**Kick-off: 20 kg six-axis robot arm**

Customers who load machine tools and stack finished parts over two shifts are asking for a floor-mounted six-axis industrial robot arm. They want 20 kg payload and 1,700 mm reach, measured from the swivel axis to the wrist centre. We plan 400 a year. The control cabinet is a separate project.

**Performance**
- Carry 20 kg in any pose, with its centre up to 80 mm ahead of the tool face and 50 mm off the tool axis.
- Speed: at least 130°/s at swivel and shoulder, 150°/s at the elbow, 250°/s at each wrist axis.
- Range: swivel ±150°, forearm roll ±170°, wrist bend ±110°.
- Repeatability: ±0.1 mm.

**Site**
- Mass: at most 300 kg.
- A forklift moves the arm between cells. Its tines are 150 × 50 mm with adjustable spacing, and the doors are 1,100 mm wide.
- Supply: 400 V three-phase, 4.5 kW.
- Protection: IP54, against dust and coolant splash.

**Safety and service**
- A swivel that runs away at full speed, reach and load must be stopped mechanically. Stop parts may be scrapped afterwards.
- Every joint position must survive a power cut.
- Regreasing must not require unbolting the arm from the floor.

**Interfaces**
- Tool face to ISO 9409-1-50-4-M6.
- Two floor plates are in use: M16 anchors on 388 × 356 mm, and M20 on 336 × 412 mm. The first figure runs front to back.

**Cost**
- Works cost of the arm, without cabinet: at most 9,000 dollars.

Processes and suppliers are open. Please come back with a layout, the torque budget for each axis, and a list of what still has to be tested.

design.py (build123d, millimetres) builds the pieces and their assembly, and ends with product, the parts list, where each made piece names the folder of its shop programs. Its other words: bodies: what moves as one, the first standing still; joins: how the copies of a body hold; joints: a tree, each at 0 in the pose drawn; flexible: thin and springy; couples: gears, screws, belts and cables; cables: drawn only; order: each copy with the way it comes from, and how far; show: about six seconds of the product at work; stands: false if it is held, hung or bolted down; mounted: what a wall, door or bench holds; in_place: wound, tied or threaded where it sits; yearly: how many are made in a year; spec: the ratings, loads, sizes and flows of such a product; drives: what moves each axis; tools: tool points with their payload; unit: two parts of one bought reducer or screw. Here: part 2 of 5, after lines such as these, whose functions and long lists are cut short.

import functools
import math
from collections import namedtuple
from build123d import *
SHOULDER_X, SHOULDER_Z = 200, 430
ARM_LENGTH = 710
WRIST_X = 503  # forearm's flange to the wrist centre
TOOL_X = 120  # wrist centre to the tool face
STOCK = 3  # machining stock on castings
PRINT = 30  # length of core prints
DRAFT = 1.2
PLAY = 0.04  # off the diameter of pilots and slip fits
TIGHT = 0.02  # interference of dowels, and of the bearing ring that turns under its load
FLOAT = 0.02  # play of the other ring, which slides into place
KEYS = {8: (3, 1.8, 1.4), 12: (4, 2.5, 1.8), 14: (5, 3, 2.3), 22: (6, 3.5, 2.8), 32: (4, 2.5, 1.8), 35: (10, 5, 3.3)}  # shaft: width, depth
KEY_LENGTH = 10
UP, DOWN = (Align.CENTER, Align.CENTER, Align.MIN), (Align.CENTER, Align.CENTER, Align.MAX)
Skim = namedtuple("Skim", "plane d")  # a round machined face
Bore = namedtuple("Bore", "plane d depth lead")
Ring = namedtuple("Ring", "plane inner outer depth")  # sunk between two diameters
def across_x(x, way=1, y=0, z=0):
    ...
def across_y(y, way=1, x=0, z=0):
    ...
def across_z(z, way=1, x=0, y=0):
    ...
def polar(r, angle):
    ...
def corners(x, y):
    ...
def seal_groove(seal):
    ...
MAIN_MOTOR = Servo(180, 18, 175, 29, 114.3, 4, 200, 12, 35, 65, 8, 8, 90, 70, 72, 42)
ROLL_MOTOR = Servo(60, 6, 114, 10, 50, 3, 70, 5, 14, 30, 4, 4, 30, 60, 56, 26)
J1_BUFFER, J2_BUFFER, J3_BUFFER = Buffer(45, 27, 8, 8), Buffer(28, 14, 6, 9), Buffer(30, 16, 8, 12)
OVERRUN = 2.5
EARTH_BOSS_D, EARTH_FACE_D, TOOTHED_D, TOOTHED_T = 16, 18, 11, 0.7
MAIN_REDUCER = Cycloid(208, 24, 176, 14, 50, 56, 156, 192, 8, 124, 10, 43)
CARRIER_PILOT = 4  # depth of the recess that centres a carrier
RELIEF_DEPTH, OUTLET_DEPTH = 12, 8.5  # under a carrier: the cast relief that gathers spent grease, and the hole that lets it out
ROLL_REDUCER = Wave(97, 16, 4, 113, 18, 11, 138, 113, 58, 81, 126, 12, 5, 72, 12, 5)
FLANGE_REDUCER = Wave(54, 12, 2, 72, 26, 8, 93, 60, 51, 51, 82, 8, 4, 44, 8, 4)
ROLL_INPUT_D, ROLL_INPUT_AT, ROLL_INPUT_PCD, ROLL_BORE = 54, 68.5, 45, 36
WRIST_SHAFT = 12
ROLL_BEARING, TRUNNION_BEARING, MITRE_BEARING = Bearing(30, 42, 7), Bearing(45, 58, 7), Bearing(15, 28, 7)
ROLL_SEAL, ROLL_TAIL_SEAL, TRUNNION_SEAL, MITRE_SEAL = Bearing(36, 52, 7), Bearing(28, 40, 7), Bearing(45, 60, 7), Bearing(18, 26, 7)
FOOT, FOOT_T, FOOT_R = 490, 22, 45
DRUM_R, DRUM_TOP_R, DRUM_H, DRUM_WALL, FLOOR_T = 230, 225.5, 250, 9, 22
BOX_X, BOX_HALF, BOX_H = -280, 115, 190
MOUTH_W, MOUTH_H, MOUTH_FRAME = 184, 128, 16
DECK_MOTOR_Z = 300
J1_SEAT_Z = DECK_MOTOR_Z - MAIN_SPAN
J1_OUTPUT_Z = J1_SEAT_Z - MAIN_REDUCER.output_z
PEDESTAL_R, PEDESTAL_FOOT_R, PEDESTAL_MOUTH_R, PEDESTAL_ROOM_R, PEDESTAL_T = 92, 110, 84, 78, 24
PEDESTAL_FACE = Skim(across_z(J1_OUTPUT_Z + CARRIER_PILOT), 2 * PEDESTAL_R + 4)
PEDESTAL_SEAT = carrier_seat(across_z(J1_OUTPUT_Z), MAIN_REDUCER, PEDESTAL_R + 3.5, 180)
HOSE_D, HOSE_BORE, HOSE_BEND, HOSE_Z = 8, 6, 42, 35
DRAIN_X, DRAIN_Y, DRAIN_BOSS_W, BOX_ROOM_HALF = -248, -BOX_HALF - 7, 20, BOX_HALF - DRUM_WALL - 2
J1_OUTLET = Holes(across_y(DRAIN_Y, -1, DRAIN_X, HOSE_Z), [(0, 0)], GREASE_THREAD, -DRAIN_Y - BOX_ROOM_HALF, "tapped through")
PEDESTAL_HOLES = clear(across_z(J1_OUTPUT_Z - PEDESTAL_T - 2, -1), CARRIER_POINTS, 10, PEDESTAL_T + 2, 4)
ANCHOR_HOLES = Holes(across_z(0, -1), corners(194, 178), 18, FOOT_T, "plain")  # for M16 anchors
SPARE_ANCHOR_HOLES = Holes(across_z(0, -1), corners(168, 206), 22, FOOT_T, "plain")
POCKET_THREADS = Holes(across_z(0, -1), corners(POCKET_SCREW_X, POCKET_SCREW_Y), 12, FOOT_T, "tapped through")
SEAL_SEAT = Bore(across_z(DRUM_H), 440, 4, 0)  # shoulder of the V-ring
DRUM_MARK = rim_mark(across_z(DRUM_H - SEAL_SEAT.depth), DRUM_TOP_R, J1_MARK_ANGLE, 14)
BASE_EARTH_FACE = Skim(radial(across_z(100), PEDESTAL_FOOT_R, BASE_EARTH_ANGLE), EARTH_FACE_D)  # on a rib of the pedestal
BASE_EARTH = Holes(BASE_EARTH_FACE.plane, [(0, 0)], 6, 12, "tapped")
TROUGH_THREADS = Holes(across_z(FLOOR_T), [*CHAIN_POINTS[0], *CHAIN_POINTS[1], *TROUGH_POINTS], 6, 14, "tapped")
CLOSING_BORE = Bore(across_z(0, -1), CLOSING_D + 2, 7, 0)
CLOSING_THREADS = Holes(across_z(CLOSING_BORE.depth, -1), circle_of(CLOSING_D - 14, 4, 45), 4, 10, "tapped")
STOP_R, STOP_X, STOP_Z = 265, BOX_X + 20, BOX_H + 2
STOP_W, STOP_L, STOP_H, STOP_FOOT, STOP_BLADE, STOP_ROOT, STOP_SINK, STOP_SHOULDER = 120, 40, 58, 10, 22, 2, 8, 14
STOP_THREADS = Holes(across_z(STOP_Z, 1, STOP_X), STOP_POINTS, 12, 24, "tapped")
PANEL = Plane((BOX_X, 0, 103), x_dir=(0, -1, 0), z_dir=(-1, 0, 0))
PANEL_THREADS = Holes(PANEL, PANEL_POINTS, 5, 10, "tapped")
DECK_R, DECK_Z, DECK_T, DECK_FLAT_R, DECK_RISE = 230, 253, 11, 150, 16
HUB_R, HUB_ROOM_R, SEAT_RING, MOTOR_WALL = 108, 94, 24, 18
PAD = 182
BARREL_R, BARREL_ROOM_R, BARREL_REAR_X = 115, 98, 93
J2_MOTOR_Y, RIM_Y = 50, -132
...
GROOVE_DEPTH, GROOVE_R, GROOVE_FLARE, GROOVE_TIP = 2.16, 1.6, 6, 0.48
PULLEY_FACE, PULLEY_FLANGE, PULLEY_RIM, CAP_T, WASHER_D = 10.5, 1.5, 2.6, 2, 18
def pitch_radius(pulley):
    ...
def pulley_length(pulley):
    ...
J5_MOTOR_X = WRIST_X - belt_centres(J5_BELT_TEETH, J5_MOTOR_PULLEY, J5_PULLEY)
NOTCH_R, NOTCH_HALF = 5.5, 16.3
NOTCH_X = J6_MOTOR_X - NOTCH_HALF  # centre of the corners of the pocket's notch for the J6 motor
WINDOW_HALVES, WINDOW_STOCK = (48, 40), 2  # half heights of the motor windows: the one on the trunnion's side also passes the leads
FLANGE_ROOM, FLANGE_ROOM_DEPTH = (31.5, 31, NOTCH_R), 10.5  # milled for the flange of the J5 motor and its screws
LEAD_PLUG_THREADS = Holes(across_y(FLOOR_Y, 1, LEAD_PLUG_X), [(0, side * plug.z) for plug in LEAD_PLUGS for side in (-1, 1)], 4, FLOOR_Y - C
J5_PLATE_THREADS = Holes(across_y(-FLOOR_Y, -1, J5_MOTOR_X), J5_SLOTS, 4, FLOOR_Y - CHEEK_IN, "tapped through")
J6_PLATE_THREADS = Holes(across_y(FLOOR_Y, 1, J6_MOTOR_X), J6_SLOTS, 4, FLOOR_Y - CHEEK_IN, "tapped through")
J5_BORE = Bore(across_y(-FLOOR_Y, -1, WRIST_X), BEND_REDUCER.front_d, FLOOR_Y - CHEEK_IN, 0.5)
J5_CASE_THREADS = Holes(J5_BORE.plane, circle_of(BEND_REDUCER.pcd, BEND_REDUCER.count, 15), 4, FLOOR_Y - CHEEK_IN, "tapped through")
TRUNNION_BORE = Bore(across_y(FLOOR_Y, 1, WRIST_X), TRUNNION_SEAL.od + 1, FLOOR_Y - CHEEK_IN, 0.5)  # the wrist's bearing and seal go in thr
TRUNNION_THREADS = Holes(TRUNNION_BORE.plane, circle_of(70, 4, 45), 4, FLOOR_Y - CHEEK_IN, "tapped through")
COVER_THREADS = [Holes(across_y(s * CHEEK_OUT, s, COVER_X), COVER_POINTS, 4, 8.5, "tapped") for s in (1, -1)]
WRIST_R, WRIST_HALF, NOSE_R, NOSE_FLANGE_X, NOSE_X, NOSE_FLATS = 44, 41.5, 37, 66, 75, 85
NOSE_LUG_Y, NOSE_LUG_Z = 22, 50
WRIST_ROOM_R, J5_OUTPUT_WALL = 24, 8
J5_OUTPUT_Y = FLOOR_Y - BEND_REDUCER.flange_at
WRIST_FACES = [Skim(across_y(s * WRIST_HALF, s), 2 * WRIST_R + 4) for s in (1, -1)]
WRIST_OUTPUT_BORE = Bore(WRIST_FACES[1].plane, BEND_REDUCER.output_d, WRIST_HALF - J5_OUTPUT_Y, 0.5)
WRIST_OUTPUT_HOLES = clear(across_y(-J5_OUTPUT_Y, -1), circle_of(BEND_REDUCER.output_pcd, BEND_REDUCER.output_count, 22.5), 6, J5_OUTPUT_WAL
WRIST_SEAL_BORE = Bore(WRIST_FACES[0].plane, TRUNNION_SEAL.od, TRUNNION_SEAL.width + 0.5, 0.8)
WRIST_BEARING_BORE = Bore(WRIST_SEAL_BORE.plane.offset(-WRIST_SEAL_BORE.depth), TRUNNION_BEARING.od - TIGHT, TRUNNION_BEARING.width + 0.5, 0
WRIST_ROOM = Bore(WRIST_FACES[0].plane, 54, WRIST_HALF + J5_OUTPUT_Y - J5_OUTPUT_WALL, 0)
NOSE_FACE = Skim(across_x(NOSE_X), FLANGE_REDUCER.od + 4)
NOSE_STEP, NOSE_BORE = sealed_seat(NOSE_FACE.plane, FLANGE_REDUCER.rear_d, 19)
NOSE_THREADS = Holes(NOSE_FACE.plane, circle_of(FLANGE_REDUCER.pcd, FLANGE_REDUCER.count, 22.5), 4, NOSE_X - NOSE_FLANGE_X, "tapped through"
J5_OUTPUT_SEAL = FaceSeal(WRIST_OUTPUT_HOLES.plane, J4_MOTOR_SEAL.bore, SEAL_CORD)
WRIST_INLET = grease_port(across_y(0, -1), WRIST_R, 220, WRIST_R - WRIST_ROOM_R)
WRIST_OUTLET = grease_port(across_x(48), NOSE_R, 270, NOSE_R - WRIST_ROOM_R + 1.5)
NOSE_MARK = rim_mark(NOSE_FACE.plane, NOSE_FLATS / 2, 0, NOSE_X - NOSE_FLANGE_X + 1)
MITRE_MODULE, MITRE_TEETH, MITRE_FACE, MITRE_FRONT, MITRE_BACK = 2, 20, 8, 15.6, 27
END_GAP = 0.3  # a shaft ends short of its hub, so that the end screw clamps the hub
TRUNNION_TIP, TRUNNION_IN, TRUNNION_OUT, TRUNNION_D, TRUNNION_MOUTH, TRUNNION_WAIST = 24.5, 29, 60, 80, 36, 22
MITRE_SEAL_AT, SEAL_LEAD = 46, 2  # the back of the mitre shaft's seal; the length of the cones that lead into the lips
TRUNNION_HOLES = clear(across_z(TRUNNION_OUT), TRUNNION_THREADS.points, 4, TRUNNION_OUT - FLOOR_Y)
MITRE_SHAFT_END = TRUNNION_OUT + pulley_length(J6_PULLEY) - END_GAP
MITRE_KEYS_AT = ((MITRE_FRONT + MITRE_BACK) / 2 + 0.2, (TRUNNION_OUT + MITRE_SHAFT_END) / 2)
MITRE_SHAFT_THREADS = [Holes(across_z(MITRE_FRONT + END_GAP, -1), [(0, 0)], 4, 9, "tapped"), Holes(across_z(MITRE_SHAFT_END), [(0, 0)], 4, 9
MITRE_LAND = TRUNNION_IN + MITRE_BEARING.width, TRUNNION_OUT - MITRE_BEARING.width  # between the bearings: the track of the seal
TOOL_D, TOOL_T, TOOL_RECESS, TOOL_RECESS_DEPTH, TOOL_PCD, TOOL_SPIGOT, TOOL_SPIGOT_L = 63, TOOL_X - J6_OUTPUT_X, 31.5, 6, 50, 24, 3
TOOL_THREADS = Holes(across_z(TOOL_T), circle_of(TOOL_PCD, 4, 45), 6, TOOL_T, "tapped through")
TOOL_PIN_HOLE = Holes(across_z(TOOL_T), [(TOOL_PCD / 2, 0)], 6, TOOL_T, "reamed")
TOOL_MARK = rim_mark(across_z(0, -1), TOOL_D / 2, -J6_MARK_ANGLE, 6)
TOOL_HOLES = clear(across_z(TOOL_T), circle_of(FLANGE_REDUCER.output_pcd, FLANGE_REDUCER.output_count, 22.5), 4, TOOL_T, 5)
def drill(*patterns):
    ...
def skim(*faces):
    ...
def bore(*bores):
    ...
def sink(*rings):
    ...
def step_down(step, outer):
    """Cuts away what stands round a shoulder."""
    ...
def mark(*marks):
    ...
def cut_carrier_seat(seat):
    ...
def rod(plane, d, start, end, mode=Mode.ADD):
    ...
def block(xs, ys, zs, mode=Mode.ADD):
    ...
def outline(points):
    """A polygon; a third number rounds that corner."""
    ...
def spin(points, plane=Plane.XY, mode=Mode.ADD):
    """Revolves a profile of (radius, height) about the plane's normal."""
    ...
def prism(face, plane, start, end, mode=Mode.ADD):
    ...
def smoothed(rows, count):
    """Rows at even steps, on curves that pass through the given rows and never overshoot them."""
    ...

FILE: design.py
def stadium(span, r):
    return Face(Wire([Edge.make_line((-span / 2, -r), (span / 2, -r)), Edge.make_three_point_arc((span / 2, -r), (span / 2 + r, 0), (span / 2, r)), Edge.make_line((span / 2, r), (-span / 2, r)), Edge.make_three_point_arc((-span / 2, r), (-span / 2 - r, 0), (-span / 2, -r))]))


def rounded(half_x, half_y, r):
    return outline([(x, y, r) for x, y in corners(half_x, half_y)])


def keyway(d, start, end):
    width, _, depth = KEYS[d]
    block((0, d / 2 + depth), (-width / 2, width / 2), (start, end), Mode.SUBTRACT)


def key_plane(d, at):
    """The floor of a shaft's keyseat, with x along the shaft."""
    return Plane((d / 2 - KEYS[d][1], 0, at), x_dir=(0, 0, 1), z_dir=(1, 0, 0))


def keyseat(d, at):
    prism(stadium(KEY_LENGTH - KEYS[d][0], KEYS[d][0] / 2), key_plane(d, at), 0, KEYS[d][0], Mode.SUBTRACT)


def fitted_key(d, start, end):
    width = KEYS[d][0]
    prism(stadium(end - start - width, width / 2 - 0.01), key_plane(d, (start + end) / 2), 0, KEYS[d][1] + KEYS[d][2] - 0.2)


# ================================================================ castings
@functools.cache
def base_body():
    lean = math.tan(math.radians(DRAFT))
    with BuildPart() as body:
        extrude(Plane.XY.offset(-STOCK) * rounded(FOOT / 2, FOOT / 2, FOOT_R), FOOT_T + STOCK, taper=DRAFT)
        spin([(0, 0), (DRUM_R + 0.4, 0), (DRUM_TOP_R, DRUM_H + STOCK), (0, DRUM_H + STOCK)])
        box = [(-BOX_HALF - BOX_H * lean / 2, -STOCK), (BOX_HALF + BOX_H * lean / 2, -STOCK), (BOX_HALF - BOX_H * lean / 2, BOX_H, 8), (-BOX_HALF + BOX_H * lean / 2, BOX_H, 8)]
        prism(outline(box), across_x(0), BOX_X - STOCK, -150)
        fillet([e for e in body.edges().filter_by(GeomType.CIRCLE) if abs(e.radius - DRUM_R) < 1 and abs(e.center().Z - FOOT_T) < 0.1], 6)
        block((BOX_X - STOCK, STOP_X + STOP_L / 2), (-STOP_W / 2 - STOP_SHOULDER, STOP_W / 2 + STOP_SHOULDER), (BOX_H - 1, STOP_Z + STOP_SINK))  # pad of the stop
        block((BOX_X - STOCK, STOP_X + STOP_L / 2), (-STOP_W / 2 + STOCK, STOP_W / 2 - STOCK), (STOP_Z + STOCK, STOP_Z + STOP_SINK), Mode.SUBTRACT)
        extrude(across_z(-STOCK, 1, DRAIN_X, -BOX_HALF) * rounded(DRAIN_BOSS_W / 2 + 1, -DRAIN_Y - BOX_HALF + HOSE_Z * lean, 3), STOCK + HOSE_Z + DRAIN_BOSS_W / 2, taper=DRAFT)  # boss of the grease outlet
    return body.part


@functools.cache
def base_room():
    """The ring in which the harness rolls, and the connector box."""
    top, inner, relief = J1_OUTPUT_Z + CARRIER_PILOT + STOCK, DRUM_TOP_R - DRUM_WALL, PEDESTAL_SEAT.relief / 2
    with BuildPart() as room:
        spin([(0, J1_OUTPUT_Z - RELIEF_DEPTH), (relief, J1_OUTPUT_Z - RELIEF_DEPTH, 3), (relief + 1, top), (PEDESTAL_R, top), (PEDESTAL_FOOT_R, FLOOR_T, 8), (DRUM_R - DRUM_WALL, FLOOR_T, 8), (inner, DRUM_H + STOCK), (inner - 2, DRUM_H + STOCK + PRINT), (0, DRUM_H + STOCK + PRINT)])
        prism(rounded(BOX_ROOM_HALF, (BOX_H - FLOOR_T - DRUM_WALL - 2) / 2, 8), across_x(0, 1, 0, (BOX_H + FLOOR_T - DRUM_WALL + 2) / 2), BOX_X + MOUTH_FRAME, -170)
        prism(rounded(MOUTH_W / 2, MOUTH_H / 2, 10), PANEL, -MOUTH_FRAME - 1, STOCK + PRINT)
        block((BOX_X + MOUTH_FRAME - 1, STOP_X + STOP_L / 2 - 4), (-STOP_W / 2 - 4, STOP_W / 2 + 4), (STOP_Z - 32, BOX_H), Mode.SUBTRACT)  # boss under the stop
        block((BOX_X + 2, BOX_X + MOUTH_FRAME), (-STOP_W / 2 - 4, STOP_W / 2 + 4), (STOP_Z - 32, BOX_H), Mode.SUBTRACT)
        prism(Pos(-10, 0) * stadium(20, EARTH_BOSS_D / 2), BASE_EARTH_FACE.plane, FLOOR_T - 1 - BASE_EARTH_FACE.plane.origin.Z, STOCK, Mode.SUBTRACT)
    return room.part


@functools.cache
def pedestal_room():
    under = J1_OUTPUT_Z - PEDESTAL_T
    with BuildPart() as room:
        spin([(0, -STOCK - PRINT), (PEDESTAL_MOUTH_R - 1, -STOCK - PRINT), (PEDESTAL_MOUTH_R, -STOCK), (PEDESTAL_ROOM_R, under, 5), (0, under)])
    return room.part


def make_base():
    with BuildPart() as base:
        add(base_body())
        add([base_room(), pedestal_room()], mode=Mode.SUBTRACT)
        block((-FOOT, FOOT), (-FOOT, FOOT), (-2 * STOCK, 0), Mode.SUBTRACT)
        block((-FOOT, BOX_X), (-FOOT, FOOT), (0, DRUM_H), Mode.SUBTRACT)
        block((BOX_X, STOP_X + STOP_L / 2 + 1), (-STOP_W / 2 - PLAY, STOP_W / 2 + PLAY), (STOP_Z, STOP_Z + STOP_SINK), Mode.SUBTRACT)
        skim(Skim(across_z(DRUM_H), 2 * DRUM_R), PEDESTAL_FACE, BASE_EARTH_FACE)
        cut_carrier_seat(PEDESTAL_SEAT)
        bore(CLOSING_BORE)
        step_down(SEAL_SEAT, 2 * DRUM_R)
        mark(DRUM_MARK)
        drill(PEDESTAL_HOLES, ANCHOR_HOLES, SPARE_ANCHOR_HOLES, POCKET_THREADS, CLOSING_THREADS, STOP_THREADS, PANEL_THREADS, BASE_EARTH, TROUGH_THREADS, J1_OUTLET)
    return base.part


def stop_rib_outline():
    """The rib that the lower arm's buffers meet, in x and z."""

    def point(r, angle, side):
        (dz, dx), (tz, tx) = polar(r, angle), polar(side * J2_BUFFER.h, angle + 90)
        return SHOULDER_X + dx + tx, SHOULDER_Z + dz + tz

    front, rear = J2_FORWARD + OVERRUN + J2_LUG_HALF, 360 - J2_BACK - OVERRUN - J2_LUG_HALF
    inner = BARREL_R + 2
    saddle = [point(inner + 4, front + (rear - front) * k / 6, 0) for k in range(1, 6)]
    heel, toe = point(J2_LUG_R, rear, -1), point(J2_LUG_R + 7, front, 1)
    return [point(inner, front, 1), *saddle, point(inner, rear, -1), heel, (heel[0] - 3, DECK_Z + DECK_T - 2), (toe[0] - 22, DECK_Z + DECK_T - 2), toe]


@functools.cache
def stand_hollow():
    """Under the J2 barrel."""
    with BuildPart() as hollow:
        prism(outline([(DECK_R, 30), (122, 30, 8), (BARREL_REAR_X + 14, -24), (BARREL_REAR_X + 14, -114, 8), (DECK_R, -114)]), Plane.XY, DECK_Z - 1, SHOULDER_Z - 60)
        rod(Plane.XY, 2 * DECK_R - 40, 0, SHOULDER_Z, Mode.INTERSECT)
        rod(across_y(0, 1, SHOULDER_X, SHOULDER_Z), 2 * BARREL_R + 4, J2_MOTOR_Y, RIM_Y, Mode.SUBTRACT)
        for angle in STAND_WEBS:
            prism(outline([(0, 0), (DECK_R, 0), (DECK_R, SHOULDER_Z), (0, SHOULDER_Z)]), Plane.XZ.rotated((0, 0, angle)), -WEB_T / 2, WEB_T / 2, Mode.SUBTRACT)
    return hollow.part


def pad_outline(half, r):
    """The pad of the J1 motor; the corner beside the J2 barrel is as round as the face mill."""
    return outline([(x, y, r + 12 * (x > 0 > y)) for x, y in corners(half, half)])


@functools.cache
def swivel_body():
    deck_top = DECK_Z + DECK_T + DECK_RISE
    j2 = across_y(0, 1, SHOULDER_X, SHOULDER_Z)
    with BuildPart() as barrel:
        rod(j2, 2 * BARREL_R, J2_MOTOR_Y + STOCK, RIM_Y - STOCK)
        facets = [(J2_MOTOR_Y + STOCK, PAD / 2), (J2_MOTOR_Y - FLAT_L, PAD / 2 + 1), (J2_MOTOR_Y - FLAT_L - SCALLOP_L, BARREL_R + 3), (RIM_Y - STOCK, BARREL_R + 4)]
        loft([j2.offset(y) * outline(corners(half, half)) for y, half in facets], ruled=True, mode=Mode.INTERSECT)
    with BuildPart() as stand:
        prism(outline([(DECK_R, 42), (112, 42, 10), (BARREL_REAR_X - 2, -24), (BARREL_REAR_X - 2, -126), (DECK_R, -126)]), Plane.XY, DECK_Z + DECK_T - 2, SHOULDER_Z - 20)
        rod(Plane.XY, 2 * DECK_R - 16, 0, SHOULDER_Z, Mode.INTERSECT)
        add(barrel.part)
        prism(rounded(BARREL_REAR_X, BARREL_REAR_X, 22), Plane.XY, DECK_MOTOR_Z - 2, 2 * SHOULDER_Z, Mode.SUBTRACT)  # clears the J1 motor
    with BuildPart() as hatch:
        extrude(HATCH.offset(DECK_Z - HATCH.origin.Z) * stadium(HATCH_SPAN, HATCH_R + HATCH_RIM + 1), HATCH.origin.Z - DECK_Z + STOCK, taper=DRAFT)
        spin([(0, DECK_Z), (DECK_R, DECK_Z), (DECK_R, DECK_Z + DECK_T / 2), (DECK_FLAT_R, deck_top - DECK_T / 2), (0, deck_top - DECK_T / 2)], mode=Mode.SUBTRACT)  # its rim stands on the sloping deck
    with BuildPart() as body:
        spin([(0, J1_SEAT_Z - STOCK), (HUB_R, J1_SEAT_Z - STOCK), (HUB_R + 2.2, deck_top - DECK_T, 8), (DECK_FLAT_R - 2, deck_top - DECK_T, 40), (DECK_R - 16, DECK_Z), (DECK_R, DECK_Z), (DECK_R, DECK_Z + DECK_T, 3), (DECK_FLAT_R, deck_top, 120), (0, deck_top)])
        rib = outline([(HUB_R - 4, RIB_Z), (HUB_R + 14, RIB_Z), (DECK_R - 24, DECK_Z + 3), (DECK_R - 24, DECK_Z + 8), (DECK_FLAT_R, deck_top - 5), (HUB_R - 4, deck_top - 5)])
        for angles, thickness in ((DECK_RIBS, RIB_T), (STAND_WEBS, WEB_T)):
            for angle in angles:
                prism(rib, Plane.XZ.rotated((0, 0, angle)), -thickness / 2, thickness / 2)
        for face in POST_FACES:
            spin([(0, STOCK), (POST_D / 2, STOCK), (POST_D / 2 - 1.5, -POST_L, 2), (0, -POST_L)], face.plane)
        prism(pad_outline(PAD / 2 + 2, 20), Plane.XY, deck_top - 4, DECK_MOTOR_Z - 2)
        prism(pad_outline(PAD / 2, 18), Plane.XY, DECK_MOTOR_Z - 3, DECK_MOTOR_Z + STOCK)
        lug = [(DECK_R - 22, 52), (DECK_R + 8, LUG_R, 25), (STOP_R + LUG_R, LUG_R, LUG_R - 0.5), (STOP_R + LUG_R, -LUG_R, LUG_R - 0.5), (DECK_R + 8, -LUG_R, 25), (DECK_R - 22, -52)]
        prism(outline(lug), Plane.XY, DECK_Z, LUG_TOP)
        fillet([e for e in body.edges() if abs(e.center().Z - LUG_TOP) < 0.01 and e.center().X > DECK_R - 20 and e.bounding_box().size.Z < 0.01], 4)
        add(stand.part)
        prism(outline(stop_rib_outline()), Plane.XZ, -RIM_Y - 10, -STOP_RIB_Y)
        add(stand_hollow(), mode=Mode.SUBTRACT)
        add(hatch.part)
        extrude(HATCH.offset(STOCK) * stadium(HATCH_SPAN, HATCH_R), HATCH.origin.Z - DECK_Z + STOCK, dir=(0, 0, -1), taper=2 * DRAFT, mode=Mode.SUBTRACT)
    return body.part


@functools.cache
def swivel_rooms():
    """The grease rooms of J1 and J2."""
    case, motor = MAIN_REDUCER.pilot / 2 - STOCK, MAIN_MOTOR.pilot / 2 - STOCK
    with BuildPart() as first:
        low, ring, roof, high = J1_SEAT_Z - STOCK - PRINT, J1_SEAT_Z + SEAT_RING, DECK_MOTOR_Z - MOTOR_WALL, DECK_MOTOR_Z + STOCK + PRINT
        spin([(0, low), (case - 1, low), (case, low + PRINT), (case, ring), (HUB_ROOM_R, ring + 10, 8), (HUB_ROOM_R, roof - 10, 8), (motor, roof), (motor, high - PRINT), (motor - 1, high), (0, high)])
    with BuildPart() as second:
        mouth, far, near = J2_COUNTERBORE.d / 2 - STOCK, RIM_Y - STOCK - PRINT, J2_MOTOR_Y + STOCK + PRINT
        spin([(0, far), (mouth, far), (mouth, J2_SEAT_Y - STOCK), (case, J2_SEAT_Y - STOCK), (case, J2_SEAT_Y + SEAT_RING), (BARREL_ROOM_R, J2_SEAT_Y + SEAT_RING + 8, 6), (BARREL_ROOM_R, -22, 20), (76, J2_MOTOR_Y - MOTOR_WALL, 6), (motor, J2_MOTOR_Y - MOTOR_WALL), (motor, near), (0, near)], across_y(0, 1, SHOULDER_X, SHOULDER_Z))
    return first.part, second.part


def make_swivel():
    with BuildPart() as swivel:
        add(swivel_body())
        add(swivel_rooms(), mode=Mode.SUBTRACT)
        prism(pad_outline(PAD / 2 + 0.5, 18.5), Plane.XY, DECK_MOTOR_Z, DECK_MOTOR_Z + 2 * STOCK, Mode.SUBTRACT)
        prism(stadium(HATCH_SPAN, HATCH_R + HATCH_RIM + 1), HATCH, 0, 2 * STOCK, Mode.SUBTRACT)
        skim(J1_SEAT, LUG_FACE, J2_RIM, J2_MOTOR_FACE, *POST_FACES)
        bore(J1_CASE_BORE, J1_MOTOR_STEP, J1_MOTOR_BORE, J2_COUNTERBORE, J2_CASE_BORE, J2_MOTOR_STEP, J2_MOTOR_BORE, LUG_BORE, *POST_SOCKETS)
        sink(Ring(SEAL_TRACK.plane, SEAL_TRACK.d - 2 * SEAL_TRACK_W, SEAL_TRACK.d, SEAL_TRACK.depth))
        mark(DECK_MARK, BARREL_MARK)
        drill(CABLE_BORES, J1_CASE_THREADS, J1_MOTOR_THREADS, J2_CASE_THREADS, J2_MOTOR_THREADS, J1_INLET, J2_INLET, HATCH_THREADS, *POST_HOLES)
    return swivel.part


def beam_section(x, inner, outer, wide, narrow, wall=0):
    """Across the lower arm: both faces crowned for draft."""
    inner, outer, wide, narrow = inner - wall, outer + wall, wide - wall, narrow - wall
    a, b = inner - BEAM_CROWN * wide, outer + BEAM_CROWN * narrow
    edge, widest = wide - BEAM_BEVEL, inner - BEAM_SIDE + wall
    sides = [Edge.make_line((p[0], s * p[1]), (q[0], s * q[1])) for s in (1, -1) for p, q in (((a, edge), (widest, wide)), ((widest, wide), (b, narrow)))]
    face = Face(Wire([Edge.make_three_point_arc((a, -edge), (inner, 0), (a, edge)), Edge.make_three_point_arc((b, narrow), (outer, 0), (b, -narrow)), *sides]))
    corner = face.vertices().sort_by(Axis.X)
    for pair, r in ((corner[:2], BEAM_BACK_EDGE - wall), (corner[2:4], BEAM_BACK_EDGE - wall), (corner[4:], BEAM_EDGE - wall / 3)):
        face = face.fillet_2d(r, [face.vertices().sort_by_distance(v)[0] for v in pair])
    return across_x(x) * face


@functools.cache
def arm_body():
    with BuildPart() as body:
        loft([beam_section(*row) for row in smoothed(BEAM, 15)])
        for hub in HUBS:
            spin([(0, HUB_FACE_Y + STOCK), (hub.r, HUB_FACE_Y + STOCK), (hub.r, hub.straight_to, 40), (hub.back_r, hub.back_y - STOCK), (0, hub.back_y - STOCK)], across_y(0, 1, hub.x))
        with BuildPart(mode=Mode.PRIVATE) as lug:
            rod(across_y(0), 2 * J2_LUG_R, J2_LUG_Y, BEAM[2][1])
            fillet(lug.edges().filter_by(GeomType.CIRCLE).sort_by(Axis.Y)[-1], 4)
            prism(outline([(0, 0), polar(2 * J2_LUG_R, J2_LUG_HALF), polar(2 * J2_LUG_R, -J2_LUG_HALF)]), across_y(0), 2 * J2_LUG_Y, 0, Mode.INTERSECT)
        add(lug.part)
        low, high = J3_LUG_SIDES
        prism(rounded((J3_LUG_OUT - J3_LUG_IN) / 2, (high - low) / 2, 3), across_y(0, 1, ARM_LENGTH - (J3_LUG_IN + J3_LUG_OUT) / 2, (low + high) / 2), BEAM[5][1] - 10, J3_LUG_Y)
        block((ARM_LENGTH - J3_LUG_IN - 4, ARM_LENGTH - ELBOW_HUB.r + 12), (BEAM[5][1] - 6, HUB_FACE_Y - 2), J3_LUG_SIDES)  # ties the lug to the hub
        for hub in HUBS:
            floor, relief = OUTPUT_Y - RELIEF_DEPTH, hub_seat(hub).relief / 2
            spin([(0, floor), (relief, floor, 3), (relief + 1, HUB_FACE_Y + STOCK), (0, HUB_FACE_Y + STOCK)], across_y(0, 1, hub.x), Mode.SUBTRACT)
    return body.part


@functools.cache
def arm_room():
    """Screw pockets of both hubs and the cable way between them."""
    with BuildPart() as room:
        loft([beam_section(*row, ARM_WALL) for row in smoothed(BEAM, 15)[1:-1]])
        for hub in HUBS:
            floor, roof, out = OUTPUT_Y - hub.wall - STOCK, hub.back_y + HUB_RIM_T, hub.back_y - STOCK - PRINT
            spin([(0, floor), (hub.r - 12, floor, 4), (hub.r - 12, hub.straight_to + 1), (hub.back_r - 6, roof), (hub.mouth, roof), (hub.mouth, out), (0, out)], across_y(0, 1, hub.x))
            rod(across_y(0, 1, hub.x), clamp_seat(hub).outer + 8, floor, OUTPUT_Y, Mode.SUBTRACT)
        sink(Ring(hub_back(ELBOW_HUB).plane, 2 * ELBOW_HUB.mouth, 2 * ELBOW_HUB.back_r - 8, HUB_RIM_T))  # the cover's threads stay blind
        rod(ARM_EARTH_FACE.plane, EARTH_BOSS_D, STOCK, -12, Mode.SUBTRACT)
    return room.part


def make_lower_arm():
    with BuildPart() as arm:
        add(arm_body())
        add(arm_room(), mode=Mode.SUBTRACT)
        for hub in HUBS:
            skim(hub_face(hub), hub_back(hub))
            cut_carrier_seat(hub_seat(hub))
            sink(clamp_seat(hub))
            drill(hub_holes(hub), hub_threads(hub))
        skim(ARM_EARTH_FACE)
        mark(LUG_MARK, HUB_MARK)
        drill(*J2_BUFFER_THREADS, *J3_BUFFER_THREADS, ARM_EARTH)
    return arm.part


def neck_section(s, front, rear, far, wall=0):
    along = polar(1, NECK_ANGLE)
    plane = Plane((J3_X + s * along[0], 0, J3_Z + s * along[1]), x_dir=(-along[1], 0, along[0]), z_dir=(along[0], 0, along[1]))
    front, rear, near, far = front + wall, rear - wall, NECK_Y - wall, far + wall
    return plane * outline([(front, -near, 5.5), (rear, -near, 5.5), (rear + far * 0.03, -far, 14 - wall), (front - far * NECK_LEAN, -far, 14 - wall)])


def roll_shell(wall, front, rear):
    """The roll housing's barrel, or the room in it."""
    rows = smoothed(ROLL_SHELL[::-1], 12)
    curve = Edge.make_spline([Vector(x, r - wall) for x, r in rows])
    (x0, r0), (x1, r1) = rows[0], rows[-1]
    ends = Wire.make_polygon([(x1, r1 - wall), (x1 + STOCK, r1 - wall - 0.6), (x1 + STOCK, 0), (x0 - STOCK, 0), (x0 - STOCK, r0 - wall - 0.2), (x0, r0 - wall)], close=False)
    with BuildPart() as shell:
        revolve(Plane.XZ * Face(Wire([curve, *ends.edges()])), Axis.X)
        if wall:
            block((rear, front), (-100, 100), (-100, 100), Mode.INTERSECT)
    return shell.part

def stop_pad_outlines():
    """The two pads that the buffers of J3 meet, in x and z."""
    tip, pads = J3_BUFFER_R + J3_BUFFER.d / 2 + 2, []
    for angle, side, flank in zip((J3_DOWN + OVERRUN - 90, 270 - J3_UP - OVERRUN), (1, -1), J3_LUG_SIDES):
        face = abs(flank) + J3_BUFFER.h
        pad = [(J3_LUG_IN - 26, face), (tip, face), (tip, face + 25), (J3_LUG_IN - 20, face + 50)]
        pads.append([(J3_X + polar(r, angle)[0] + polar(side * t, angle + 90)[0], J3_Z + polar(r, angle)[1] + polar(side * t, angle + 90)[1]) for r, t in pad])
    return pads


@functools.cache
def elbow_body():
    with BuildPart() as body:
        add(roll_shell(0, ROLL_FRONT, ROLL_REAR))
        for x in ROLL_PADS:
            with BuildPart(mode=Mode.PRIVATE) as pad:
                for side in (1, -1):
                    extrude(across_y(0, side, x, ROLL_PAD_Z - 20) * rounded(ROLL_PAD_L / 2, 20, 2), ROLL_PAD_W / 2, taper=DRAFT)
                fillet(pad.faces().filter_by(Axis.Y).edges(), 1.5)
            add(pad.part)
            fillet(body.edges(Select.NEW), PAD_BLEND)
        loft([neck_section(*row) for row in smoothed(NECK, 9)])
        fillet(body.edges(Select.NEW), NECK_BLEND)
        lean = math.tan(math.radians(DRAFT))
        spin([(0, J3_RIM_Y + STOCK), (J3_R - 0.4, J3_RIM_Y + STOCK), (J3_R, 0), (J3_R + RIM_Y * lean, RIM_Y - STOCK), (0, RIM_Y - STOCK)], across_y(0, 1, J3_X, J3_Z))
        for pad in stop_pad_outlines():
            prism(outline(pad), Plane.XZ, -J3_LUG_Y, -J3_BUFFER_Y + J3_BUFFER.d / 2)
        rod(PLATE_FRAME, PLATE_D + 0.8, STOCK, -70)  # swell for the J4 gears
    return body.part


@functools.cache
def elbow_rooms():
    """The room of the J4 drive with its gear case and the hollow of the neck, and the grease room of J3."""
    with BuildPart() as roll:
        add(roll_shell(ROLL_WALL, J4_SEAT_X - J4_CASE_BORE.depth, ROLL_REAR + GEAR_CASE_L + BULKHEAD_T))
        for x in ROLL_PADS[1:]:
            block((x - ROLL_PAD_L / 2, x + ROLL_PAD_L / 2), (-ROLL_PAD_W, ROLL_PAD_W), (ROLL_PAD_Z - 22, ROLL_PAD_Z), Mode.SUBTRACT)
        loft([neck_section(*row, ROLL_WALL + 1) for row in smoothed(NECK, 9)[3:-1]])
        rod(across_x(0), J4_CASE_BORE.d - 2 * STOCK, J4_SEAT_X - J4_CASE_BORE.depth - 1, J4_SEAT_X + STOCK)
        rod(across_x(0), J4_COUNTERBORE.d - 2 * STOCK, J4_SEAT_X + STOCK, ROLL_FRONT + STOCK + PRINT)
        rod(PLATE_FRAME, PLATE_SPIGOT - 2 * STOCK, -55, -GEAR_CASE_L - BULKHEAD_T)
        rod(PLATE_FRAME, PLATE_SPIGOT - 2 * STOCK, STOCK - GEAR_CASE_L, STOCK + PRINT)
        rod(BULKHEAD_BORE.plane, BULKHEAD_BORE.d, -BULKHEAD_T - 1, STOCK + 1)
    with BuildPart() as barrel:
        near, far = J3_RIM_Y + STOCK + PRINT, RIM_Y - STOCK - PRINT
        recess, motor, case, mouth = (b.d / 2 - STOCK for b in (J3_RECESS, J3_MOTOR_BORE, J3_CASE_BORE, J3_COUNTERBORE))
        spin([(0, near), (recess - 1, near), (recess, near - PRINT), (recess, J3_MOTOR_Y + STOCK), (motor, J3_MOTOR_Y + STOCK), (motor, J3_MOTOR_Y - 14), (J3_NARROW_R, J3_MOTOR_Y - 23), (J3_ROOM_R, J3_MOTOR_Y - 25, 6), (J3_ROOM_R, J3_SEAT_Y + 21, 6), (case, J3_SEAT_Y + 19), (case, J3_SEAT_Y - STOCK), (mouth, J3_SEAT_Y - STOCK), (mouth, far + PRINT), (mouth - 1, far), (0, far)], across_y(0, 1, J3_X, J3_Z))
    return roll.part, barrel.part


def make_elbow_housing():
    with BuildPart() as elbow:
        add(elbow_body())
        add(elbow_rooms(), mode=Mode.SUBTRACT)
        skim(J3_FACE, J3_RIM, J4_FACE)
        prism(Pos(PLATE_OFFSET / 2, 0) * stadium(PLATE_OFFSET, REAR_FACE_R), PLATE_FRAME, 0, STOCK + 1, Mode.SUBTRACT)
        step_down(J3_COLLAR, 2 * J3_R)
        bore(J3_RECESS, J3_MOTOR_STEP, J3_MOTOR_BORE, J3_COUNTERBORE, J3_CASE_BORE, J4_COUNTERBORE, J4_CASE_BORE, REAR_STEP, REAR_BORE, SEAL_BORE)
        mark(J3_MARK, J4_MARK)
        drill(J3_MOTOR_THREADS, J3_CASE_THREADS, J4_CASE_THREADS, REAR_THREADS, REAR_DOWEL, ROLL_PAD_THREADS, ELBOW_CLIP_THREAD, J3_INLET, J4_INLET)
    return elbow.part


def flared(rows, count):
    return [across_x(x) * rounded(y, z, r) for x, y, z, r in smoothed(rows, count)]


def throat(points, x):
    """The side view of the fork's throat, closed at x."""
    upper = [(*p, 12) if k else p for k, p in enumerate(points)]
    return outline([(x, points[0][1]), *upper, *[(p[0], -p[1], *p[2:]) for p in upper[::-1]], (x, -points[0][1])])


@functools.cache
def forearm_body():
    side = CHEEK_OUT + STOCK
    with BuildPart() as body:
        sections = flared(FLARE, 10)
        loft(sections)
        extrude(sections[0], FLARE[0][0] + 1, dir=(-1, 0, 0))
        with BuildPart(mode=Mode.PRIVATE) as fork:
            extrude(sections[-1], WRIST_X + FORK_R - FORK_X, dir=(1, 0, 0))
            prism(outline([(FORK_X - 1, -FORK_R - 1), (WRIST_X, -FORK_R - 1), (WRIST_X, FORK_R + 1), (FORK_X - 1, FORK_R + 1)]), Plane.XZ, -side, side, Mode.INTERSECT)
            rod(across_y(0, 1, WRIST_X), 2 * FORK_R, -side, side)
        add(fork.part)
        spin([(0, -FLANGE_T - STOCK), (FLANGE_R, -FLANGE_T - STOCK), (FLANGE_R, 0, 1.5), (TUBE_R + 0.3, 0, 3), (TUBE_R - 0.5, 12), (0, 12)], across_x(0))
        for x in FORE_PADS:
            extrude(across_z(20, 1, x) * rounded(FORE_PAD_L / 2 + 0.5, FORE_PAD_W / 2 + 0.5, 3), FORE_PAD_Z - 20, taper=DRAFT)
            fillet(body.edges(Select.NEW), FORE_PAD_BLEND)
        block((WRIST_X + FORK_R - 3, WRIST_X + FORK_R + NUB_L), (NUB_Y, CHEEK_OUT - 2), (-NUB_H / 2, NUB_H / 2))  # zero mark of J5
        prism(throat(THROAT, WRIST_X + 2 * FORK_R), Plane.XZ, -CHEEK_IN, CHEEK_IN, Mode.SUBTRACT)
    return body.part


@functools.cache
def motor_window(top, stock=0):
    """The opening in a cheek through which a wrist motor goes in, as milled or as cored."""
    back, side, step = NOTCH_X - NOTCH_R + stock, NOTCH_HALF + NOTCH_R - stock, J5_MOTOR_X - FLANGE_ROOM[0] + stock
    (x1, z1), (x2, z2) = THROAT_ROOM[1:]
    half = [(back, side, NOTCH_R), (back + 8, side), (back + 12, 29.5 - stock, NOTCH_R), (step, 29.5 - stock), (step, top - stock, NOTCH_R), (x1 - (x2 - x1) * (top - z1) / (z1 - z2) - stock, top - stock, NOTCH_R), (x2 - stock, z2 - stock, 12)]
    return outline([*half, *[(p[0], -p[1], *p[2:]) for p in half[::-1]]])


@functools.cache
def forearm_room():
    """Cable way, motor room and belt pockets."""
    with BuildPart() as room:
        sections = flared(FLARE_ROOM, 16)
        loft(sections)
        extrude(sections[0], FLARE_ROOM[0][0] - 8, dir=(-1, 0, 0))
        with BuildPart(mode=Mode.PRIVATE) as box:
            extrude(sections[-1], THROAT_ROOM[-1][0] + 1 - FORK_X, dir=(1, 0, 0))
            prism(throat([(THROAT_ROOM[0][0] - 1, THROAT_ROOM[0][1] + 1), *THROAT_ROOM[1:]], FORK_X - 1), Plane.XZ, -FLOOR_Y, FLOOR_Y, Mode.INTERSECT)
        add(box.part)
        spin([(0, -FLANGE_T - STOCK - PRINT), (FLANGE_BORE / 2 - STOCK, -FLANGE_T - STOCK - PRINT), (FLANGE_BORE / 2 - STOCK, 0), (TUBE_R - FORE_WALL - 1, 9), (0, 9)], across_x(0))
        for side, top in zip((1, -1), WINDOW_HALVES):
            prism(motor_window(top, WINDOW_STOCK), across_y(0, side), CHEEK_IN - 8, CHEEK_OUT + STOCK + 1)
        for seat in (J5_BORE, TRUNNION_BORE):
            rod(seat.plane, seat.d - 2 * STOCK, -seat.depth, STOCK + 1)
            prism(stadium(COVER_SPAN, FORK_R - POCKET_RIM - STOCK), seat.plane.shift_origin((COVER_X, seat.plane.origin.Y, 0)), STOCK, CHEEK_OUT - FLOOR_Y + STOCK + PRINT)
    return room.part


def make_forearm():
    with BuildPart() as forearm:
        add(forearm_body())
        add(forearm_room(), mode=Mode.SUBTRACT)
        for side, top in zip((1, -1), WINDOW_HALVES):
            prism(motor_window(top), across_y(0, side), CHEEK_IN - 0.5, CHEEK_OUT, Mode.SUBTRACT)
            block((FLARE[1][0], WRIST_X + 2 * FORK_R), (side * CHEEK_OUT, side * 2 * CHEEK_OUT), (-2 * FORK_R, 2 * FORK_R), Mode.SUBTRACT)
            prism(stadium(COVER_SPAN, FORK_R - POCKET_RIM), across_y(side * FLOOR_Y, side, COVER_X), 0, CHEEK_OUT - FLOOR_Y, Mode.SUBTRACT)
        prism(rounded(*FLANGE_ROOM), J5_PLATE_THREADS.plane, -FLANGE_ROOM_DEPTH, 0, Mode.SUBTRACT)
        mark(FORE_MARK)
        skim(FLANGE_FACE)
        bore(FLANGE_PILOT, J5_BORE, TRUNNION_BORE)
        drill(FLANGE_HOLES, FLANGE_PIN_HOLE, J5_CASE_THREADS, TRUNNION_THREADS, J5_PLATE_THREADS, J6_PLATE_THREADS, LEAD_PLUG_THREADS, *COVER_THREADS, FORE_PAD_THREADS)
    return forearm.part


def stadium_dome(profile):
    """A profile of (half width, height) swept round the cover's two centres."""
    half = outline(profile)
    for side in (1, -1):
        end = Plane((side * COVER_SPAN / 2, 0, 0), x_dir=(0, -side, 0), z_dir=(-side, 0, 0))
        revolve(end * half, Axis(end.origin, (0, 0, 1)), 180)
        extrude(end * half, COVER_SPAN, dir=(-side, 0, 0))


@functools.cache
def cover_body():
    with BuildPart() as body:
        stadium_dome([(0, -STOCK), (FORK_R + 0.1, -STOCK), (FORK_R - 0.1, COVER_LIP, 4), (COVER_TOP_R, COVER_H, 7), (0, COVER_H)])
    return body.part


@functools.cache
def cover_room():
    mouth = FORK_R - POCKET_RIM
    with BuildPart() as room:
        stadium_dome([(0, -STOCK - PRINT / 2), (mouth - 0.2, -STOCK - PRINT / 2), (mouth + 0.4, -STOCK), (mouth, 7.5, 4), (COVER_TOP_R - 1.5, COVER_H - COVER_WALL, 4), (0, COVER_H - COVER_WALL)])
        with Locations(*[(x, y, -STOCK) for x, y in COVER_POINTS]):
            Cone(COVER_BOSS_D / 2, COVER_BOSS_D / 2 + COVER_H * math.tan(math.radians(DRAFT)), COVER_H, align=UP, mode=Mode.SUBTRACT)
    return room.part


def make_wrist_cover():
    with BuildPart() as cover:
        add(cover_body())
        add(cover_room(), mode=Mode.SUBTRACT)
        split(bisect_by=Plane.XY)
        drill(COVER_HOLES)
    return cover.part


@functools.cache
def wrist_body():
    with BuildPart() as body:
        spin([(0, NOSE_X + STOCK), (FLANGE_REDUCER.od / 2, NOSE_X + STOCK), (FLANGE_REDUCER.od / 2, NOSE_FLANGE_X, 2), (NOSE_R, NOSE_FLANGE_X, 1.5), (NOSE_R, 0), (0, 0)], across_x(0))
        block((0, TOOL_X), (-NOSE_FLATS / 2, NOSE_FLATS / 2), (-TOOL_X, TOOL_X), Mode.INTERSECT)  # flats pass between the cheeks
        lug = [(NOSE_FLANGE_X, NOSE_R - 4), (NOSE_X, NOSE_R - 4), (NOSE_X - 1, NOSE_LUG_Z, 2), (NOSE_FLANGE_X, NOSE_LUG_Z, 2)]
        prism(outline(lug), Plane.XZ, -NOSE_LUG_Y - NUB_H / 2, NUB_H / 2 - NOSE_LUG_Y)
        rod(across_y(0), 2 * WRIST_R, -WRIST_HALF - STOCK, WRIST_HALF + STOCK)
    return body.part


@functools.cache
def wrist_room():
    """The room of the mitre pair."""
    with BuildPart() as room:
        rod(across_y(0), 2 * WRIST_ROOM_R, J5_OUTPUT_WALL + STOCK - J5_OUTPUT_Y, WRIST_HALF + STOCK + PRINT)
        step = NOSE_X - NOSE_STEP.depth - NOSE_BORE.depth
        spin([(0, 0), (WRIST_ROOM_R - 0.5, 0), (WRIST_ROOM_R - 0.5, step - 6), (NOSE_BORE.d / 2 - STOCK, step - 2), (NOSE_BORE.d / 2 - STOCK, NOSE_X + STOCK + PRINT), (0, NOSE_X + STOCK + PRINT)], across_x(0))
    return room.part


def make_wrist_housing():
    with BuildPart() as wrist:
        add(wrist_body())
        add(wrist_room(), mode=Mode.SUBTRACT)
        skim(*WRIST_FACES, NOSE_FACE)
        bore(WRIST_OUTPUT_BORE, WRIST_SEAL_BORE, WRIST_BEARING_BORE, WRIST_ROOM, NOSE_STEP, NOSE_BORE)
        sink(seal_groove(J5_OUTPUT_SEAL))
        mark(NOSE_MARK)
        drill(WRIST_OUTPUT_HOLES, NOSE_THREADS, WRIST_INLET, WRIST_OUTLET)
    return wrist.part


# ================================================================ turned pieces
Turned = namedtuple("Turned", "outside inside")  # (radius, z), z rising
SLIP = PLAY / 2


def turn(profile):
    inside = profile.inside or [(0, profile.outside[0][1]), (0, profile.outside[-1][1])]
    spin([*profile.outside, *inside[::-1]])


PIN_R = (PIN_D + PIN_TIGHT) / 2
STOP_PIN = Turned(  # pressed into the lug from below, up to its collar
    [(PIN_R - 0.5, -LUG_BORE.depth), (PIN_R, 2 - LUG_BORE.depth), (PIN_R, 0), (PIN_COLLAR_D / 2, 0), (PIN_COLLAR_D / 2, PIN_COLLAR_T), (PIN_SHANK / 2 + 1, PIN_COLLAR_T), (PIN_SHANK / 2, PIN_COLLAR_T + 1), (PIN_SHANK / 2, PIN_COLLAR_T + SLEEVE_L - 3), (PIN_SHANK / 2 - 0.7, PIN_COLLAR_T + SLEEVE_L - 1)],
    [],
)


def make_stop_pin():
    with BuildPart() as pin:
        turn(STOP_PIN)
    return pin.part


SLEEVE_R = (PIN_SHANK - SLEEVE_TIGHT) / 2
STOP_SLEEVE = Turned(
    [(SLEEVE_D / 2 - 0.5, 0), (SLEEVE_D / 2, 0.5), (SLEEVE_D / 2, SLEEVE_L - 1), (SLEEVE_D / 2 - 1, SLEEVE_L)],
    [(SLEEVE_R + 1.1, 0), (SLEEVE_R, 1.1), (SLEEVE_R, SLEEVE_L)],
)


def make_stop_sleeve():
    with BuildPart() as sleeve:
        turn(STOP_SLEEVE)
    return sleeve.part


TUBE_GUIDE_R = TUBE_D / 2 + 0.25  # the hub keeps the cable tube's free end off the roll shaft
ROLL_HUB = Turned(
    [(ROLL_HUB_R - 0.5, -ROLL_HUB_LIP), (ROLL_HUB_R, 0.5 - ROLL_HUB_LIP), (ROLL_HUB_R, ROLL_HUB_T - 1), (ROLL_HUB_R - 1, ROLL_HUB_T), (FLANGE_BORE / 2 - SLIP, ROLL_HUB_T), (FLANGE_BORE / 2 - SLIP, ROLL_HUB_T + ROLL_HUB_SPIGOT - 0.5), (FLANGE_BORE / 2 - 0.5, ROLL_HUB_T + ROLL_HUB_SPIGOT)],
    [(ROLL_REDUCER.output_d / 2 + 0.5, -ROLL_HUB_LIP), (ROLL_REDUCER.output_d / 2, 0.5 - ROLL_HUB_LIP), (ROLL_REDUCER.output_d / 2, 0), (TUBE_GUIDE_R + 1, 0), (TUBE_GUIDE_R, 1), (TUBE_GUIDE_R, ROLL_HUB_T), (TUBE_GUIDE_R + ROLL_HUB_SPIGOT, ROLL_HUB_T + ROLL_HUB_SPIGOT)],
)


def make_roll_hub():
    with BuildPart() as hub:
        turn(ROLL_HUB)
        mark(ROLL_HUB_MARK)
        drill(ROLL_HUB_HOLES, ROLL_HUB_THREADS, ROLL_HUB_PIN)
    return hub.part


JOURNAL_R, WHEEL_SEAT_R, TRACK_R, TAIL_R = (ROLL_BEARING.bore + TIGHT / 2) / 2, WHEEL_BORE / 2 - SLIP / 2, ROLL_SEAL.bore / 2, ROLL_TAIL_SEAL.bore / 2
ROLL_SHAFT = Turned(
    [(ROLL_BORE / 2 - 0.5, -SHAFT_SPIGOT), (ROLL_BORE / 2 - SLIP, 0.5 - SHAFT_SPIGOT), (ROLL_BORE / 2 - SLIP, 0), (ROLL_INPUT_D / 2 - 0.3, 0), (ROLL_INPUT_D / 2, 0.3), (ROLL_INPUT_D / 2, SHAFT_FLANGE - 0.3), (ROLL_INPUT_D / 2 - 0.3, SHAFT_FLANGE), (SHAFT_D / 2, SHAFT_FLANGE), (SHAFT_D / 2, SHAFT_SHOULDER - TRACK_L), (TRACK_R, SHAFT_SHOULDER - TRACK_L), (TRACK_R, SHAFT_SHOULDER - TRACK_LEAD), (TRACK_R - 1, SHAFT_SHOULDER), (WHEEL_SEAT_R, SHAFT_SHOULDER), (WHEEL_SEAT_R, SHAFT_JOURNAL - 1), (WHEEL_SEAT_R - 0.5, SHAFT_JOURNAL - END_GAP), (JOURNAL_R, SHAFT_JOURNAL - END_GAP), (JOURNAL_R, SHAFT_TAIL - 0.5), (JOURNAL_R - 0.5, SHAFT_TAIL), (TAIL_R, SHAFT_TAIL), (TAIL_R, SHAFT_END - TAIL_LEAD), (TAIL_R - 0.9, SHAFT_END)],
    [(SHAFT_BORE / 2, -SHAFT_SPIGOT), (SHAFT_BORE / 2, SHAFT_END)],
)


def make_roll_shaft():
    with BuildPart() as shaft:
        turn(ROLL_SHAFT)
        drill(SHAFT_HOLES)
        keyseat(WHEEL_BORE, SHAFT_KEY_AT)
    return shaft.part


def tooth_flank(pitch_r, module, backlash, depth=1.25):
    """Points of an involute flank from root to tip, as (radius, half angle)."""
    pressure = math.radians(20)
    base = pitch_r * math.cos(pressure)

    def half(r):
        angle = math.acos(min(base / r, 1))
        return (math.pi * module / 2 - backlash) / (2 * pitch_r) + math.tan(pressure) - pressure - math.tan(angle) + angle

    return [(r, math.degrees(half(r))) for r in (pitch_r - depth * module, pitch_r, pitch_r + module)]


def gear_outline(teeth):
    flank, edges = tooth_flank(GEAR_MODULE * teeth / 2, GEAR_MODULE, GEAR_BACKLASH), []
    for at in (360 * k / teeth for k in range(teeth)):
        rising, falling = [polar(r, at - a) for r, a in flank], [polar(r, at + a) for r, a in flank[::-1]]
        edges += [Edge.make_three_point_arc(*rising), Edge.make_line(rising[-1], falling[0]), Edge.make_three_point_arc(*falling), Edge.make_line(falling[-1], polar(flank[0][0], at + 360 / teeth - flank[0][1]))]
    return Face(Wire(edges))


def cut_teeth(teeth, start, end):
    prism(Face(Wire.make_circle(GEAR_MODULE * (teeth + 6) / 2), [gear_outline(teeth).outer_wire()]), Plane.XY, start, end, Mode.SUBTRACT)


WHEEL_TIP, PINION_TIP, WHEEL_L = GEAR_MODULE * (WHEEL_TEETH + 2) / 2, GEAR_MODULE * (PINION_TEETH + 2) / 2, WHEEL_FACE + WHEEL_HUB
PINION_SEAT = ROLL_MOTOR.shaft_l - ROLL_MOTOR.shoulder + END_GAP
ROLL_WHEEL = Turned(
    [(WHEEL_TIP, 0), (WHEEL_TIP, WHEEL_FACE), (WHEEL_HUB_D / 2, WHEEL_FACE), (WHEEL_HUB_D / 2, WHEEL_L)],
    [(WHEEL_BORE / 2 + 0.3, 0), (WHEEL_BORE / 2, 0.3), (WHEEL_BORE / 2, WHEEL_L)],
)
ROLL_PINION = Turned(
    [(12.5, 0), (13, 0.5), (13, PINION_L - PINION_FACE), (PINION_TIP, PINION_L - PINION_FACE), (PINION_TIP, PINION_L)],
    [(ROLL_MOTOR.shaft / 2 + 0.5, 0), (ROLL_MOTOR.shaft / 2, 0.5), (ROLL_MOTOR.shaft / 2, PINION_SEAT), (WASHER_D / 2 + 1, PINION_SEAT), (WASHER_D / 2 + 1, PINION_L)],
)


def make_roll_wheel():
    with BuildPart() as wheel:
        turn(ROLL_WHEEL)
        cut_teeth(WHEEL_TEETH, -1, WHEEL_FACE + 1)
        keyway(WHEEL_BORE, 0, WHEEL_L)
    return wheel.part


def make_roll_pinion():
    with BuildPart() as pinion:
        turn(ROLL_PINION)
        cut_teeth(PINION_TEETH, 0, PINION_L + 1)
        keyway(ROLL_MOTOR.shaft, 0, PINION_L)
    return pinion.part


ROLL_PLATE = Turned([(PLATE_SPIGOT / 2 - 0.5, -PLATE_SPIGOT_L), (PLATE_SPIGOT / 2 - SLIP, 0.5 - PLATE_SPIGOT_L), (PLATE_SPIGOT / 2 - SLIP, 0), (PLATE_D / 2 - 0.3, 0), (PLATE_D / 2, 0.3), (PLATE_D / 2, PLATE_T - 0.5), (PLATE_D / 2 - 0.5, PLATE_T)], [])


def make_roll_motor_plate():
    with BuildPart() as plate:
        turn(ROLL_PLATE)
        bore(PLATE_MOTOR_BORE, PLATE_PINION_BORE, PLATE_BEARING_BORE, PLATE_SEAL_BORE, PLATE_TUBE_BORE)
        sink(seal_groove(J4_MOTOR_SEAL))
        drill(PLATE_HOLES, PLATE_DOWEL_HOLE, PLATE_MOTOR_THREADS, J4_OUTLET)
    return plate.part


TUBE_SEAT_R, BARB_R = (PLATE_TUBE_BORE.d + TUBE_TIGHT) / 2, PLATE_TUBE_BORE.d / 2 + BARB
CABLE_TUBE = Turned(
    [(TUBE_SEAT_R - 0.3, -BARB_L), (BARB_R, -1), (BARB_R, -BARB_PLAY), (TUBE_SEAT_R, -BARB_PLAY), (TUBE_SEAT_R, TUBE_SEAT_L), (TUBE_D / 2, TUBE_SEAT_L), (TUBE_D / 2, TUBE_L - 0.5), (TUBE_D / 2 - 0.5, TUBE_L)],
    [(TUBE_BORE / 2 + 0.5, -BARB_L), (TUBE_BORE / 2, 0.5 - BARB_L), (TUBE_BORE / 2, TUBE_L - 0.5), (TUBE_BORE / 2 + 0.5, TUBE_L)],
)


def make_cable_tube():
    with BuildPart() as tube:
        turn(CABLE_TUBE)
    return tube.part


SEAT_R, PILOT_R, RACE_R = (TRUNNION_BEARING.bore - FLOAT) / 2, TRUNNION_BORE.d / 2 - SLIP, (MITRE_BEARING.od + FLOAT) / 2
TRUNNION = Turned(
    [(SEAT_R - 1, TRUNNION_TIP), (SEAT_R, TRUNNION_TIP + SEAL_LEAD), (SEAT_R, CHEEK_IN), (PILOT_R - 0.5, CHEEK_IN), (PILOT_R, CHEEK_IN + 0.5), (PILOT_R, FLOOR_Y), (TRUNNION_D / 2 - 0.3, FLOOR_Y), (TRUNNION_D / 2, FLOOR_Y + 0.3), (TRUNNION_D / 2, TRUNNION_OUT - 0.5), (TRUNNION_D / 2 - 0.5, TRUNNION_OUT)],
    [(TRUNNION_MOUTH / 2, TRUNNION_TIP), (TRUNNION_MOUTH / 2, TRUNNION_IN), (RACE_R + 0.5, TRUNNION_IN), (RACE_R, TRUNNION_IN + 0.5), (RACE_R, MITRE_LAND[0]), (MITRE_SEAL.od / 2 + 0.2, MITRE_LAND[0]), (MITRE_SEAL.od / 2, MITRE_LAND[0] + 1), (MITRE_SEAL.od / 2, MITRE_SEAL_AT), (TRUNNION_WAIST / 2, MITRE_SEAL_AT), (TRUNNION_WAIST / 2, MITRE_LAND[1]), (RACE_R, MITRE_LAND[1]), (RACE_R, TRUNNION_OUT - 0.5), (RACE_R + 0.5, TRUNNION_OUT)],
)


def make_trunnion():
    with BuildPart() as trunnion:
        turn(TRUNNION)
        drill(TRUNNION_HOLES)
    return trunnion.part


END_R, MID_R, LAND_R = WRIST_SHAFT / 2 - SLIP / 2, (MITRE_BEARING.bore + TIGHT / 2) / 2, MITRE_SEAL.bore / 2

MITRE_SHAFT = Turned(
    [(END_R - 0.4, MITRE_FRONT + END_GAP), (END_R, MITRE_FRONT + END_GAP + 0.4), (END_R, TRUNNION_IN + END_GAP), (MID_R - 0.5, TRUNNION_IN + END_GAP), (MID_R, TRUNNION_IN + 1), (MID_R, MITRE_LAND[0]), (LAND_R - 0.6, MITRE_LAND[0]), (LAND_R, MITRE_LAND[0] + SEAL_LEAD), (LAND_R, MITRE_LAND[1]), (MID_R, MITRE_LAND[1]), (MID_R, TRUNNION_OUT - 1), (MID_R - 0.5, TRUNNION_OUT - END_GAP), (END_R, TRUNNION_OUT - END_GAP), (END_R, MITRE_SHAFT_END - 0.4), (END_R - 0.4, MITRE_SHAFT_END)],
    [],
)


def make_mitre_shaft():
    with BuildPart() as shaft:
        turn(MITRE_SHAFT)
        for at in MITRE_KEYS_AT:
            keyseat(WRIST_SHAFT, at)
        drill(*MITRE_SHAFT_THREADS)
    return shaft.part


def rim_radius(pulley):
    return round(pitch_radius(pulley) + PULLEY_RIM - BELT_LAND)


def pulley_profile(pulley):
    tip, rim, end = pitch_radius(pulley) - BELT_LAND, rim_radius(pulley), pulley_length(pulley)
    hub = [(pulley.hub_d / 2, 0), (pulley.hub_d / 2, pulley.hub)] if pulley.hub else []
    return Turned([*hub, (rim, pulley.hub), (rim, end - PULLEY_FACE), (tip, end - PULLEY_FACE), (tip, end)], [(pulley.bore / 2 + 0.5, 0), (pulley.bore / 2, 0.5), (pulley.bore / 2, end)])


def toothed_outline(pulley):
    """Each groove has a round floor and flared flanks, and is rounded into the lands."""
    tip = pitch_radius(pulley) - BELT_LAND
    foot = Vector(polar(GROOVE_R, 90 + GROOVE_FLARE))
    mouth = foot + Vector(polar(GROOVE_DEPTH, GROOVE_FLARE))
    with BuildSketch(mode=Mode.PRIVATE) as groove:
        with BuildLine():
            ThreePointArc(foot, (-GROOVE_R, 0), (foot.X, -foot.Y))
            Polyline(foot, mouth, (mouth.X, -mouth.Y), (foot.X, -foot.Y))
        make_face()
    with BuildSketch(mode=Mode.PRIVATE) as teeth:
        Circle(tip)
        with PolarLocations(tip - GROOVE_DEPTH + GROOVE_R, pulley.teeth):
            add(groove.sketch, mode=Mode.SUBTRACT)
        fillet([v for v in teeth.vertices() if Vector(v).length > tip - 0.01], GROOVE_TIP)
    return teeth.face().outer_wire()


def make_pulley(pulley):
    end, gaps = pulley_length(pulley), Face(Wire.make_circle(rim_radius(pulley)), [toothed_outline(pulley)])
    with BuildPart() as wheel:
        turn(pulley_profile(pulley))
        prism(gaps, Plane.XY, end - PULLEY_FACE, end, Mode.SUBTRACT)
        keyway(pulley.bore, 0, end)
    return wheel.part


TOOL_FLANGE = Turned(
    [(TOOL_SPIGOT / 2 - 0.5, -TOOL_SPIGOT_L), (TOOL_SPIGOT / 2 - SLIP, 0.5 - TOOL_SPIGOT_L), (TOOL_SPIGOT / 2 - SLIP, 0), (TOOL_D / 2 - 0.5, 0), (TOOL_D / 2, 0.5), (TOOL_D / 2, TOOL_T - 0.5), (TOOL_D / 2 - 0.5, TOOL_T)],
    [],
)
TOOL_BORE = Bore(across_z(TOOL_T), TOOL_RECESS, TOOL_RECESS_DEPTH, 0.5)


def make_tool_flange():
    with BuildPart() as flange:
        turn(TOOL_FLANGE)
        bore(TOOL_BORE)
        mark(TOOL_MARK)
        drill(TOOL_THREADS, TOOL_PIN_HOLE, TOOL_HOLES)
    return flange.part
